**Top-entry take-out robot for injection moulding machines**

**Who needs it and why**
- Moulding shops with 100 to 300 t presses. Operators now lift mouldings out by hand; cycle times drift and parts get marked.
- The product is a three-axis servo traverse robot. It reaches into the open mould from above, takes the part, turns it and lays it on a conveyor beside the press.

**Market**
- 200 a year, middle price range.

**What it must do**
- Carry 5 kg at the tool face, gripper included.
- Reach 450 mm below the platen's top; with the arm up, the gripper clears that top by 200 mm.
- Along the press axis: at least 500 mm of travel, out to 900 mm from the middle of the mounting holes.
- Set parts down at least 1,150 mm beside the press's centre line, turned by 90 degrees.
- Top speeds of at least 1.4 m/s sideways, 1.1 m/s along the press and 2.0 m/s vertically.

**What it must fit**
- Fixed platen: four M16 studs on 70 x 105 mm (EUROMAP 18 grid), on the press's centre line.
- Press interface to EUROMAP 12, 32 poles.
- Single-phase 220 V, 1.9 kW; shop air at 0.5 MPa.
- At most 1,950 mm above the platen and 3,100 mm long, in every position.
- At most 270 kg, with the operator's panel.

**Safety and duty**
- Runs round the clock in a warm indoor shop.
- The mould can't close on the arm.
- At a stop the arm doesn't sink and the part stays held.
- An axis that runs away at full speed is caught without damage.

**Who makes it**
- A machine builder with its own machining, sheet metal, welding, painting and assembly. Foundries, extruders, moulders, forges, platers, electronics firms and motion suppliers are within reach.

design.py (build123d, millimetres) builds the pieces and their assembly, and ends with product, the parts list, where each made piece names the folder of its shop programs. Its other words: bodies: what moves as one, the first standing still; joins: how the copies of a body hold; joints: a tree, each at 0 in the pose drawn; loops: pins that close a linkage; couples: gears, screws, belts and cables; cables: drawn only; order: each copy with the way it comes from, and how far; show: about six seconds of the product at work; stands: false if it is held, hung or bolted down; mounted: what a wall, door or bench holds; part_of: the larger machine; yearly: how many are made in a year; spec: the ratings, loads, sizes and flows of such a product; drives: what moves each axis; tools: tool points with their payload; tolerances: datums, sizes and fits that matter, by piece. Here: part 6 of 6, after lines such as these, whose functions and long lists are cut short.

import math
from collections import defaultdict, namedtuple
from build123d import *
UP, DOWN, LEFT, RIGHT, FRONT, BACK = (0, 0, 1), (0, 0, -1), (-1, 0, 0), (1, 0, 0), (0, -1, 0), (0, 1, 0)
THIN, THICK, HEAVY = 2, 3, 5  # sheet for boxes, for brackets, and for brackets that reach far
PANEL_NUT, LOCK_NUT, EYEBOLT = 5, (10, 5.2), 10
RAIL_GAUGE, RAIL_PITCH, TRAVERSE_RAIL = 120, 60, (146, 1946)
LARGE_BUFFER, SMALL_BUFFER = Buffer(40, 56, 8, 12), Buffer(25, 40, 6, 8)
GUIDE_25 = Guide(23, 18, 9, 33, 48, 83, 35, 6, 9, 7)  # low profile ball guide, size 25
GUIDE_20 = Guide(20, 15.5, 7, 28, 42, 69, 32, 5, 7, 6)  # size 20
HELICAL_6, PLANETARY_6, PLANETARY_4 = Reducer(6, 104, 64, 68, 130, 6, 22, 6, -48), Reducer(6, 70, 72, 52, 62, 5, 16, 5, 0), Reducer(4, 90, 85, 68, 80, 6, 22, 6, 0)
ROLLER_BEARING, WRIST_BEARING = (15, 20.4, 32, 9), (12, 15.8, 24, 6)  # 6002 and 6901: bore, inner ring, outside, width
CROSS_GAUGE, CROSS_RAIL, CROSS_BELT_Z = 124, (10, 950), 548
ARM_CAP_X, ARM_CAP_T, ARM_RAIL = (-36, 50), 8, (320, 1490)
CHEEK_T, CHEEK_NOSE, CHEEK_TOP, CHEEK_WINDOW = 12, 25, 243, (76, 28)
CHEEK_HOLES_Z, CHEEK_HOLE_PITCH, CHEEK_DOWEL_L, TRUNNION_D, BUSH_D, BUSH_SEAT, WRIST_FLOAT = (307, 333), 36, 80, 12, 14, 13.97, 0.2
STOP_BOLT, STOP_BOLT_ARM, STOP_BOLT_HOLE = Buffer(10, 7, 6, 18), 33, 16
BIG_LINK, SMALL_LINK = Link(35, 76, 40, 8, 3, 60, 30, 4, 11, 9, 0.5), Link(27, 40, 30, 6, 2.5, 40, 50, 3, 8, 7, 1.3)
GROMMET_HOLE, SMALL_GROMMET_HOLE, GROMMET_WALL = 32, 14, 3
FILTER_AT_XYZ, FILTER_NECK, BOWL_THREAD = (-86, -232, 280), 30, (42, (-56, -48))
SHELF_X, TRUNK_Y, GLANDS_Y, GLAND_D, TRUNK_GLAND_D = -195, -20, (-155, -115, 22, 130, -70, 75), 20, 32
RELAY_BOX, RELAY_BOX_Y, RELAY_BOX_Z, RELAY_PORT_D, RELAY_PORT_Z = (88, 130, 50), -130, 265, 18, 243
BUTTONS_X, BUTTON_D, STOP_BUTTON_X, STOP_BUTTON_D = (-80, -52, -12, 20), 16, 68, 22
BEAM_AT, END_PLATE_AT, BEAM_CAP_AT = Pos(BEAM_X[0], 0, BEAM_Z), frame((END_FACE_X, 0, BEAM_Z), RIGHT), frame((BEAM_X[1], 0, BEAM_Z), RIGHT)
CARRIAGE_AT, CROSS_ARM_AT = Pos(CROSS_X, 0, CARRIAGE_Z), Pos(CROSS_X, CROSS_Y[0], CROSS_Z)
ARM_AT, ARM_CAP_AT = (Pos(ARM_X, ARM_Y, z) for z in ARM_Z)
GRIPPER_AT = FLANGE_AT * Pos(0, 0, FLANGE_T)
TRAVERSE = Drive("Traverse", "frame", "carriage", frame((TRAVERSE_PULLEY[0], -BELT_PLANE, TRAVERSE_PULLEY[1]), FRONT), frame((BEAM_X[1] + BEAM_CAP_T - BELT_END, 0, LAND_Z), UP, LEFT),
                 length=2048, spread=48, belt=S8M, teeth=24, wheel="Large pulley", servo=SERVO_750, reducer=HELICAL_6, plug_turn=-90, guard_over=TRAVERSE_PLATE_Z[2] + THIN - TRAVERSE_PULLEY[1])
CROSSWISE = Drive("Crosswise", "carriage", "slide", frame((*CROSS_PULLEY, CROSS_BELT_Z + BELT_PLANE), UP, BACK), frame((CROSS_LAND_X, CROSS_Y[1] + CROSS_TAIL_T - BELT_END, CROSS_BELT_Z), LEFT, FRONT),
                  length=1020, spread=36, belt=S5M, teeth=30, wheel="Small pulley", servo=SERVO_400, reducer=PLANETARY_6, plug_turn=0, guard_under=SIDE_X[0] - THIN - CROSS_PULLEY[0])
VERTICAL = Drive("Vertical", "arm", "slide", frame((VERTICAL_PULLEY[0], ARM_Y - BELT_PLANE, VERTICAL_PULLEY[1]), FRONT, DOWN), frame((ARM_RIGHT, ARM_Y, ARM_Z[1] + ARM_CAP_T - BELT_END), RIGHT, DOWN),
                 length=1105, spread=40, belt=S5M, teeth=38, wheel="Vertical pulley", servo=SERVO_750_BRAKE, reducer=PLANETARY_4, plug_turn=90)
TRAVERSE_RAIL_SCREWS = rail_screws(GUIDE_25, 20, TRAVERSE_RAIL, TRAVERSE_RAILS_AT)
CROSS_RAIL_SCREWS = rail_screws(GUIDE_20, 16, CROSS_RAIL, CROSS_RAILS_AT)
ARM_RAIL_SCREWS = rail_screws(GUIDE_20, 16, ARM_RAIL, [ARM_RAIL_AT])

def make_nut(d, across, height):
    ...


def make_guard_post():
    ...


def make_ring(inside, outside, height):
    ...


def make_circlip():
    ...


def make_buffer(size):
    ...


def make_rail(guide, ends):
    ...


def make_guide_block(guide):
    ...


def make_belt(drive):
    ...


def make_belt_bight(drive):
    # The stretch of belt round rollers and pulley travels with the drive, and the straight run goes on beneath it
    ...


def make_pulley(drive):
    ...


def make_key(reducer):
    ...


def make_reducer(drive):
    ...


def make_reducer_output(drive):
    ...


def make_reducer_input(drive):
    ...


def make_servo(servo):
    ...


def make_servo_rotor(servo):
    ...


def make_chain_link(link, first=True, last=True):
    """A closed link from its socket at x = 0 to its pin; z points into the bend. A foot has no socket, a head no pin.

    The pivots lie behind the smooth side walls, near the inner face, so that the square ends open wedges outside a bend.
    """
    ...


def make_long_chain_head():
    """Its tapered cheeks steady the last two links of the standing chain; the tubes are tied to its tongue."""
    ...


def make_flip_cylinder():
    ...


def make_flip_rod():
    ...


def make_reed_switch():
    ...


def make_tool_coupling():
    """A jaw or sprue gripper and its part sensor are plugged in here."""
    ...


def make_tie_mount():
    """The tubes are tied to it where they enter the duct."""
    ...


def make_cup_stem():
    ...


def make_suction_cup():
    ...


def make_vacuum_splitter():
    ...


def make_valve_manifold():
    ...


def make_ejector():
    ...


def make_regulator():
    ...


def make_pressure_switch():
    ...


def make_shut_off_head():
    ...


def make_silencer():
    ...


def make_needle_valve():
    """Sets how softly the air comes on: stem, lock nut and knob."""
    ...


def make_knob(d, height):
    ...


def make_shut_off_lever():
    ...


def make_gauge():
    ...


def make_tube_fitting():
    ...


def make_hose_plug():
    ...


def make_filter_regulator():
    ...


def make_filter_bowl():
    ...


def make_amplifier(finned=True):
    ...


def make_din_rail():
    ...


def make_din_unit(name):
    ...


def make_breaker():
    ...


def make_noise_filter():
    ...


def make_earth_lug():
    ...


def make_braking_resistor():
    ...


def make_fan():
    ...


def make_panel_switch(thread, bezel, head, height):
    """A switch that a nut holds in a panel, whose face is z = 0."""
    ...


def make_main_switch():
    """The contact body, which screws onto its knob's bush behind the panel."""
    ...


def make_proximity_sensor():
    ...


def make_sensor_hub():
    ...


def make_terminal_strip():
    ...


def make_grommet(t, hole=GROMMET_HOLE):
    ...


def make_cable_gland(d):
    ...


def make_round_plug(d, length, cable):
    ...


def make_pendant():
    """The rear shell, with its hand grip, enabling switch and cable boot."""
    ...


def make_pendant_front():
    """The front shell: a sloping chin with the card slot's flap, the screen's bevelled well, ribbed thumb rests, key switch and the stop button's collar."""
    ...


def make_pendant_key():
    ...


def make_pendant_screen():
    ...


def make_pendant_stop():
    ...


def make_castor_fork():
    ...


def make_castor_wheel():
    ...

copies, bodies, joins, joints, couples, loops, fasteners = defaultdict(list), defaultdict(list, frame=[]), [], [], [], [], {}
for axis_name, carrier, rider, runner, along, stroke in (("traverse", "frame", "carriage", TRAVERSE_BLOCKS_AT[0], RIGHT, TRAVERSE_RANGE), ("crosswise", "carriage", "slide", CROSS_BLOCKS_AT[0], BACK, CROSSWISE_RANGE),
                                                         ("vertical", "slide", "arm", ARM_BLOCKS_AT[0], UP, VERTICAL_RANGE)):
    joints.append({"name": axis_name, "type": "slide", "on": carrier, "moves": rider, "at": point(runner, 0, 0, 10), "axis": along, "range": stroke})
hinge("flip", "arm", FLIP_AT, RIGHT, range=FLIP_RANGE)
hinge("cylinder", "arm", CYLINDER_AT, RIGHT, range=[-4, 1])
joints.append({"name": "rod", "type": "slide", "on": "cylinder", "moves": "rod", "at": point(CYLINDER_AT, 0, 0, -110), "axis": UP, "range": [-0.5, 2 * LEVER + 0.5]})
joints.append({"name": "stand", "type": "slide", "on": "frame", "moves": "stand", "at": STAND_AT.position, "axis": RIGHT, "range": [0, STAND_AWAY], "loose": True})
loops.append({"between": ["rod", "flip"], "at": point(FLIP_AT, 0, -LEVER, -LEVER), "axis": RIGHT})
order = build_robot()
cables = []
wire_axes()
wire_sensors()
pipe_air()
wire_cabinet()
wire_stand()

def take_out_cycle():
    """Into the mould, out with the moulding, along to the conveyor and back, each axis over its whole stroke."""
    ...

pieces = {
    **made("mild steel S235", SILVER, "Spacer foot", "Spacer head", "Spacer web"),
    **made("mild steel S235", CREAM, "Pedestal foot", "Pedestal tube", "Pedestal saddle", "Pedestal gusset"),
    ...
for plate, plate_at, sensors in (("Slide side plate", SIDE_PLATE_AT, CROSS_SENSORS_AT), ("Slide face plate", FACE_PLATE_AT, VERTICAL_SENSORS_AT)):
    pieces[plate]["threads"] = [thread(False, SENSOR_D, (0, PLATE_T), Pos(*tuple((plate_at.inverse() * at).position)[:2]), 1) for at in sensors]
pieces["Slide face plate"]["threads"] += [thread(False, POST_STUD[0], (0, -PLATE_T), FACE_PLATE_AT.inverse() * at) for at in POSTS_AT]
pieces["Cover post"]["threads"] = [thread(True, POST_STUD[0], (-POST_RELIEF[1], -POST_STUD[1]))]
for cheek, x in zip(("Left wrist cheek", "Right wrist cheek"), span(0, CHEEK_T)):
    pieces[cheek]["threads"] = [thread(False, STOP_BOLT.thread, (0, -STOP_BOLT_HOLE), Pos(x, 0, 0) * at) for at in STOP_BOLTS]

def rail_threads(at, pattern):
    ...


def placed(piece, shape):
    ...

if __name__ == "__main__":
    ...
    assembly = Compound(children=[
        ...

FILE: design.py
        *placed("Guard post", make_guard_post()),  # Guard post

        *placed("Roller bearing outer ring", make_ring(*ROLLER_BEARING[1:])),  # Roller bearing outer ring
        *placed("Roller bearing inner ring", make_ring(*ROLLER_BEARING[:2], ROLLER_BEARING[3])),  # Roller bearing inner ring
        *placed("Wrist bearing outer ring", make_ring(*WRIST_BEARING[1:])),  # Wrist bearing outer ring
        *placed("Wrist bearing inner ring", make_ring(*WRIST_BEARING[:2], WRIST_BEARING[3])),  # Wrist bearing inner ring
        *placed("Circlip", make_circlip()),  # Circlip
        *placed("Large key", make_key(PLANETARY_4)),  # Large key
        *placed("Small key", make_key(PLANETARY_6)),  # Small key
        *placed("Trunnion bush", make_ring(TRUNNION_D, BUSH_D, CHEEK_T)),  # Trunnion bush
        *placed("Buffer", make_buffer(SMALL_BUFFER)),  # Buffer
        *placed("Large buffer", make_buffer(LARGE_BUFFER)),  # Large buffer
        *placed("Stop bolt", make_buffer(STOP_BOLT)),  # Stop bolt
        *placed("Traverse rail", make_rail(GUIDE_25, TRAVERSE_RAIL)),  # Traverse rail
        *placed("Large guide block", make_guide_block(GUIDE_25)),  # Large guide block
        *placed("Crosswise rail", make_rail(GUIDE_20, CROSS_RAIL)),  # Crosswise rail
        *placed("Vertical rail", make_rail(GUIDE_20, ARM_RAIL)),  # Vertical rail
        *placed("Small guide block", make_guide_block(GUIDE_20)),  # Small guide block
        *placed("Traverse servo", make_servo(TRAVERSE.servo)),  # Traverse servo
        *placed("Traverse servo rotor", make_servo_rotor(TRAVERSE.servo)),  # Traverse servo rotor
        *placed("Traverse reducer", make_reducer(TRAVERSE)),  # Traverse reducer
        *placed("Traverse reducer input", make_reducer_input(TRAVERSE)),  # Traverse reducer input
        *placed("Traverse reducer output", make_reducer_output(TRAVERSE)),  # Traverse reducer output
        *placed("Traverse belt", make_belt(TRAVERSE)),  # Traverse belt
        *placed("Traverse belt bight", make_belt_bight(TRAVERSE)),  # Traverse belt bight
        *placed("Crosswise servo", make_servo(CROSSWISE.servo)),  # Crosswise servo
        *placed("Crosswise servo rotor", make_servo_rotor(CROSSWISE.servo)),  # Crosswise servo rotor
        *placed("Crosswise reducer", make_reducer(CROSSWISE)),  # Crosswise reducer
        *placed("Crosswise reducer input", make_reducer_input(CROSSWISE)),  # Crosswise reducer input
        *placed("Crosswise reducer output", make_reducer_output(CROSSWISE)),  # Crosswise reducer output
        *placed("Crosswise belt", make_belt(CROSSWISE)),  # Crosswise belt
        *placed("Crosswise belt bight", make_belt_bight(CROSSWISE)),  # Crosswise belt bight
        *placed("Vertical servo", make_servo(VERTICAL.servo)),  # Vertical servo
        *placed("Vertical servo rotor", make_servo_rotor(VERTICAL.servo)),  # Vertical servo rotor
        *placed("Vertical reducer", make_reducer(VERTICAL)),  # Vertical reducer
        *placed("Vertical reducer input", make_reducer_input(VERTICAL)),  # Vertical reducer input
        *placed("Vertical reducer output", make_reducer_output(VERTICAL)),  # Vertical reducer output
        *placed("Vertical belt", make_belt(VERTICAL)),  # Vertical belt
        *placed("Vertical belt bight", make_belt_bight(VERTICAL)),  # Vertical belt bight
        *placed("Large pulley", make_pulley(TRAVERSE)),  # Large pulley
        *placed("Small pulley", make_pulley(CROSSWISE)),  # Small pulley
        *placed("Vertical pulley", make_pulley(VERTICAL)),  # Vertical pulley
        *placed("Large chain link", make_chain_link(BIG_LINK)),  # Large chain link
        *placed("Small chain link", make_chain_link(SMALL_LINK)),  # Small chain link
        *placed("Large chain foot", make_chain_link(BIG_LINK, first=False)),  # Large chain foot
        *placed("Large chain head", make_chain_link(BIG_LINK, last=False)),  # Large chain head
        *placed("Small chain foot", make_chain_link(SMALL_LINK, first=False)),  # Small chain foot
        *placed("Small chain head", make_chain_link(SMALL_LINK, last=False)),  # Small chain head
        *placed("Long chain head", make_long_chain_head()),  # Long chain head
        *placed("Flip cylinder", make_flip_cylinder()),  # Flip cylinder
        *placed("Flip rod", make_flip_rod()),  # Flip rod
        *placed("Reed switch", make_reed_switch()),  # Reed switch
        *placed("Tool coupling", make_tool_coupling()),  # Tool coupling
        *placed("Tie mount", make_tie_mount()),  # Tie mount
        *placed("Cup stem", make_cup_stem()),  # Cup stem
        *placed("Suction cup", make_suction_cup()),  # Suction cup
        *placed("Vacuum splitter", make_vacuum_splitter()),  # Vacuum splitter
        *placed("Valve manifold", make_valve_manifold()),  # Valve manifold
        *placed("Ejector", make_ejector()),  # Ejector
        *placed("Regulator", make_regulator()),  # Regulator
        *placed("Regulator knob", make_knob(30, 58)),  # Regulator knob
        *placed("Shut off lever", make_shut_off_lever()),  # Shut off lever
        *placed("Shut off head", make_shut_off_head()),  # Shut off head
        *placed("Pressure switch", make_pressure_switch()),  # Pressure switch
        *placed("Silencer", make_silencer()),  # Silencer
        *placed("Needle valve", make_needle_valve()),  # Needle valve
        *placed("Filter regulator", make_filter_regulator()),  # Filter regulator
        *placed("Filter bowl", make_filter_bowl()),  # Filter bowl
        *placed("Filter knob", make_knob(FILTER_NECK - 1, 40)),  # Filter knob
        *placed("Filter nut", make_nut(FILTER_NECK, 42, 8)),  # Filter nut
        *placed("Gauge", make_gauge()),  # Gauge
        *placed("Tube fitting", make_tube_fitting()),  # Tube fitting
        *placed("Hose plug", make_hose_plug()),  # Hose plug
        *placed("Servo amplifier", make_amplifier()),  # Servo amplifier
        *placed("Controller", make_amplifier(finned=False)),  # Controller
        *placed("DIN rail", make_din_rail()),  # DIN rail
        *placed("Breaker", make_breaker()),  # Breaker
        *placed("Contactor", make_din_unit("Contactor")),  # Contactor
        *placed("Safety relay", make_din_unit("Safety relay")),  # Safety relay
        *placed("Area relay", make_din_unit("Area relay")),  # Area relay
        *placed("Power supply", make_din_unit("Power supply")),  # Power supply
        *placed("Terminal block", make_din_unit("Terminal block")),  # Terminal block
        *placed("Press terminals", make_din_unit("Press terminals")),  # Press terminals
        *placed("Noise filter", make_noise_filter()),  # Noise filter
        *placed("Earth lug", make_earth_lug()),  # Earth lug
        *placed("Braking resistor", make_braking_resistor()),  # Braking resistor
        *placed("Fan", make_fan()),  # Fan
        *placed("Main switch", make_main_switch()),  # Main switch
        *placed("Main switch knob", make_panel_switch(STOP_BUTTON_D, 30, 24, 16)),  # Main switch knob
        *placed("Push button", make_panel_switch(BUTTON_D, 20, 15, 14)),  # Push button
        *placed("Start button", make_panel_switch(BUTTON_D, 20, 18, 14)),  # Start button
        *placed("Stop button", make_panel_switch(STOP_BUTTON_D, 40, 30, 30)),  # Stop button
        *placed("Small panel nut", make_nut(BUTTON_D, 19, PANEL_NUT)),  # Small panel nut
        *placed("Large panel nut", make_nut(STOP_BUTTON_D, 27, PANEL_NUT)),  # Large panel nut
        *placed("Proximity sensor", make_proximity_sensor()),  # Proximity sensor
        *placed("Sensor hub", make_sensor_hub()),  # Sensor hub
        *placed("Grommet", make_grommet(THIN)),  # Grommet
        *placed("Motor box grommet", make_grommet(THICK)),  # Motor box grommet
        *placed("Small grommet", make_grommet(THIN, SMALL_GROMMET_HOLE)),  # Small grommet
        *placed("Port grommet", make_grommet(THIN + THICK, RELAY_PORT_D)),  # Port grommet
        *placed("Terminal strip", make_terminal_strip()),  # Terminal strip
        *placed("Cable gland", make_cable_gland(GLAND_D)),  # Cable gland
        *placed("Gland nut", make_nut(GLAND_D, 24, PANEL_NUT)),  # Gland nut
        *placed("Trunk gland", make_cable_gland(TRUNK_GLAND_D)),  # Trunk gland
        *placed("Trunk gland nut", make_nut(TRUNK_GLAND_D, 41, PANEL_NUT)),  # Trunk gland nut
        *placed("Mains plug", make_round_plug(44, 100, 11)),  # Mains plug
        *placed("Press plug", make_round_plug(38, 85, 11)),  # Press plug
        *placed("Conveyor plug", make_round_plug(27, 70, 9)),  # Conveyor plug
        *placed("Pendant", make_pendant()),  # Pendant
        *placed("Pendant front", make_pendant_front()),  # Pendant front
        *placed("Pendant key", make_pendant_key()),  # Pendant key
        *placed("Pendant screen", make_pendant_screen()),  # Pendant screen
        *placed("Pendant stop", make_pendant_stop()),  # Pendant stop
        *placed("Castor fork", make_castor_fork()),  # Castor fork
        *placed("Castor wheel", make_castor_wheel()),  # Castor wheel
    ])

product = {
    "name": "Servo traverse take-out robot",
    "yearly": 200,
    "pieces": pieces,
    "bodies": dict(bodies),
    "joins": joins,
    "joints": joints,
    "loops": loops,
    "couples": couples,
    # Force = motor torque x ratio x 0.95 / pulley radius; at 0.5 MPa the flip's cylinder pushes 980 N and pulls 880 N on an arm of 26 mm or more.
    # The controller limits the vertical axis to 30 m/s2, up to which the wrist stays on its stop with the full payload at the cups.
    # It also limits the joint power of the three axes to 1400 W.
    "drives": [
        {"joint": "traverse", "by": ["Traverse servo-1", "Traverse servo rotor-1"], "rated": 445, "peak": 1300, "speed": 1600},
        {"joint": "crosswise", "by": ["Crosswise servo-1", "Crosswise servo rotor-1"], "rated": 290, "peak": 860, "speed": 1250},
        {"joint": "vertical", "by": ["Vertical servo-1", "Vertical servo rotor-1"], "rated": 300, "peak": 890, "speed": 2375, "brake": True},
        {"joint": "flip", "by": ["Flip cylinder-1", "Flip rod-1"], "rated": 22, "peak": 22, "speed": 225},
    ],
    "tools": [{"on": "Tool flange-1", "at": GRIPPER_AT.position, "payload_kg": 5}],
    # 220 V, 9 A: mains plug, terminal block, main switch, 16 A breaker, filter; then the 24 V supply, and both contactors in series to the three amplifiers.
    # Earth: from the terminal block to chassis, hatch, beam and junction box, from the chassis to hood and switch panel, each on a bare spot with its own stud or screw;
    #   by a core of its cable to each motor and to the braking resistor with its plate and cover.
    # 24 V, 5 A, from the power supply: controller, safety relay, fan, pendant, and by the I/O cable the I/O board; each board has a 1 A fuse.
    # Safe 24 V, through two contacts of the safety relay in series: brake, relay board, and by a core of the I/O cable both coils of the flip valve.
    # Motors (4 A, 12 A peak, 0.75 mm2 cores) and encoders: each from its amplifier by the black bundle and the main chain; crosswise and vertical go on through the left twin chain.
    # Vertical brake: two cores of its motor cable, from the third amplifier's brake output. Braking resistor: on the amplifiers' common DC link.
    # I/O board inputs: home, zone and limit sensor of the traverse, four limit sensors and the arm-up sensor by the hub and the green cable, two reed switches, part sensor,
    #   pressure switch, vacuum switch. Its outputs: two gripper valves, the vacuum valve and the flip valve's two coils.
    # Stop circuit, two channels each, to the safety relay: both stop buttons in series and the enabling switch by the pendant cable; the press's stop buttons and its guard by the grey cable.
    #   The relay drops both contactors, whereupon the amplifiers' dynamic brakes short the motors, and the safe 24 V: the brake closes, the flip valve centres and holds the wrist,
    #   and all permits open. The vacuum valve stays without current and the gripper valves stay as they are, so the moulding is not dropped; without mains the normally open vacuum valve still feeds the ejector. Two contacts that follow only the robot's stop buttons lie in the press's stop circuit.
    # Mould area free: the arm-up or the zone sensor feeds the force-guided area relay through a diode and a core of the I/O cable, with no program between. Two of its contacts go to the press,
    #   the third lies in series with the mould-close permit, and the controller checks the break contact in every cycle.
    # Press (EUROMAP 12, 32 poles) and conveyor (4 poles): by the grey cables to the press terminals, and from there to safety relay, area relay, controller and relay board.
    "cables": cables,
    "order": order,
    "tolerances": {"Beam": rail_threads(BEAM_AT, TRAVERSE_RAIL_SCREWS), "Crosswise arm": rail_threads(CROSS_ARM_AT, CROSS_RAIL_SCREWS), "Vertical arm": rail_threads(ARM_AT, ARM_RAIL_SCREWS)},
    "show": take_out_cycle(),
    "stands": False,
    "mounted": ["Spacer foot-1"],
    "part_of": "injection moulding machine",  # it is sold apart and bolted onto the fixed platen
    "spec": {
        "grams": 255000,
        "volts": 220,
        "watts": 1900,
        "loads": [{"on": "Tool flange-1", "newtons": 50, "way": DOWN}],
    },
}
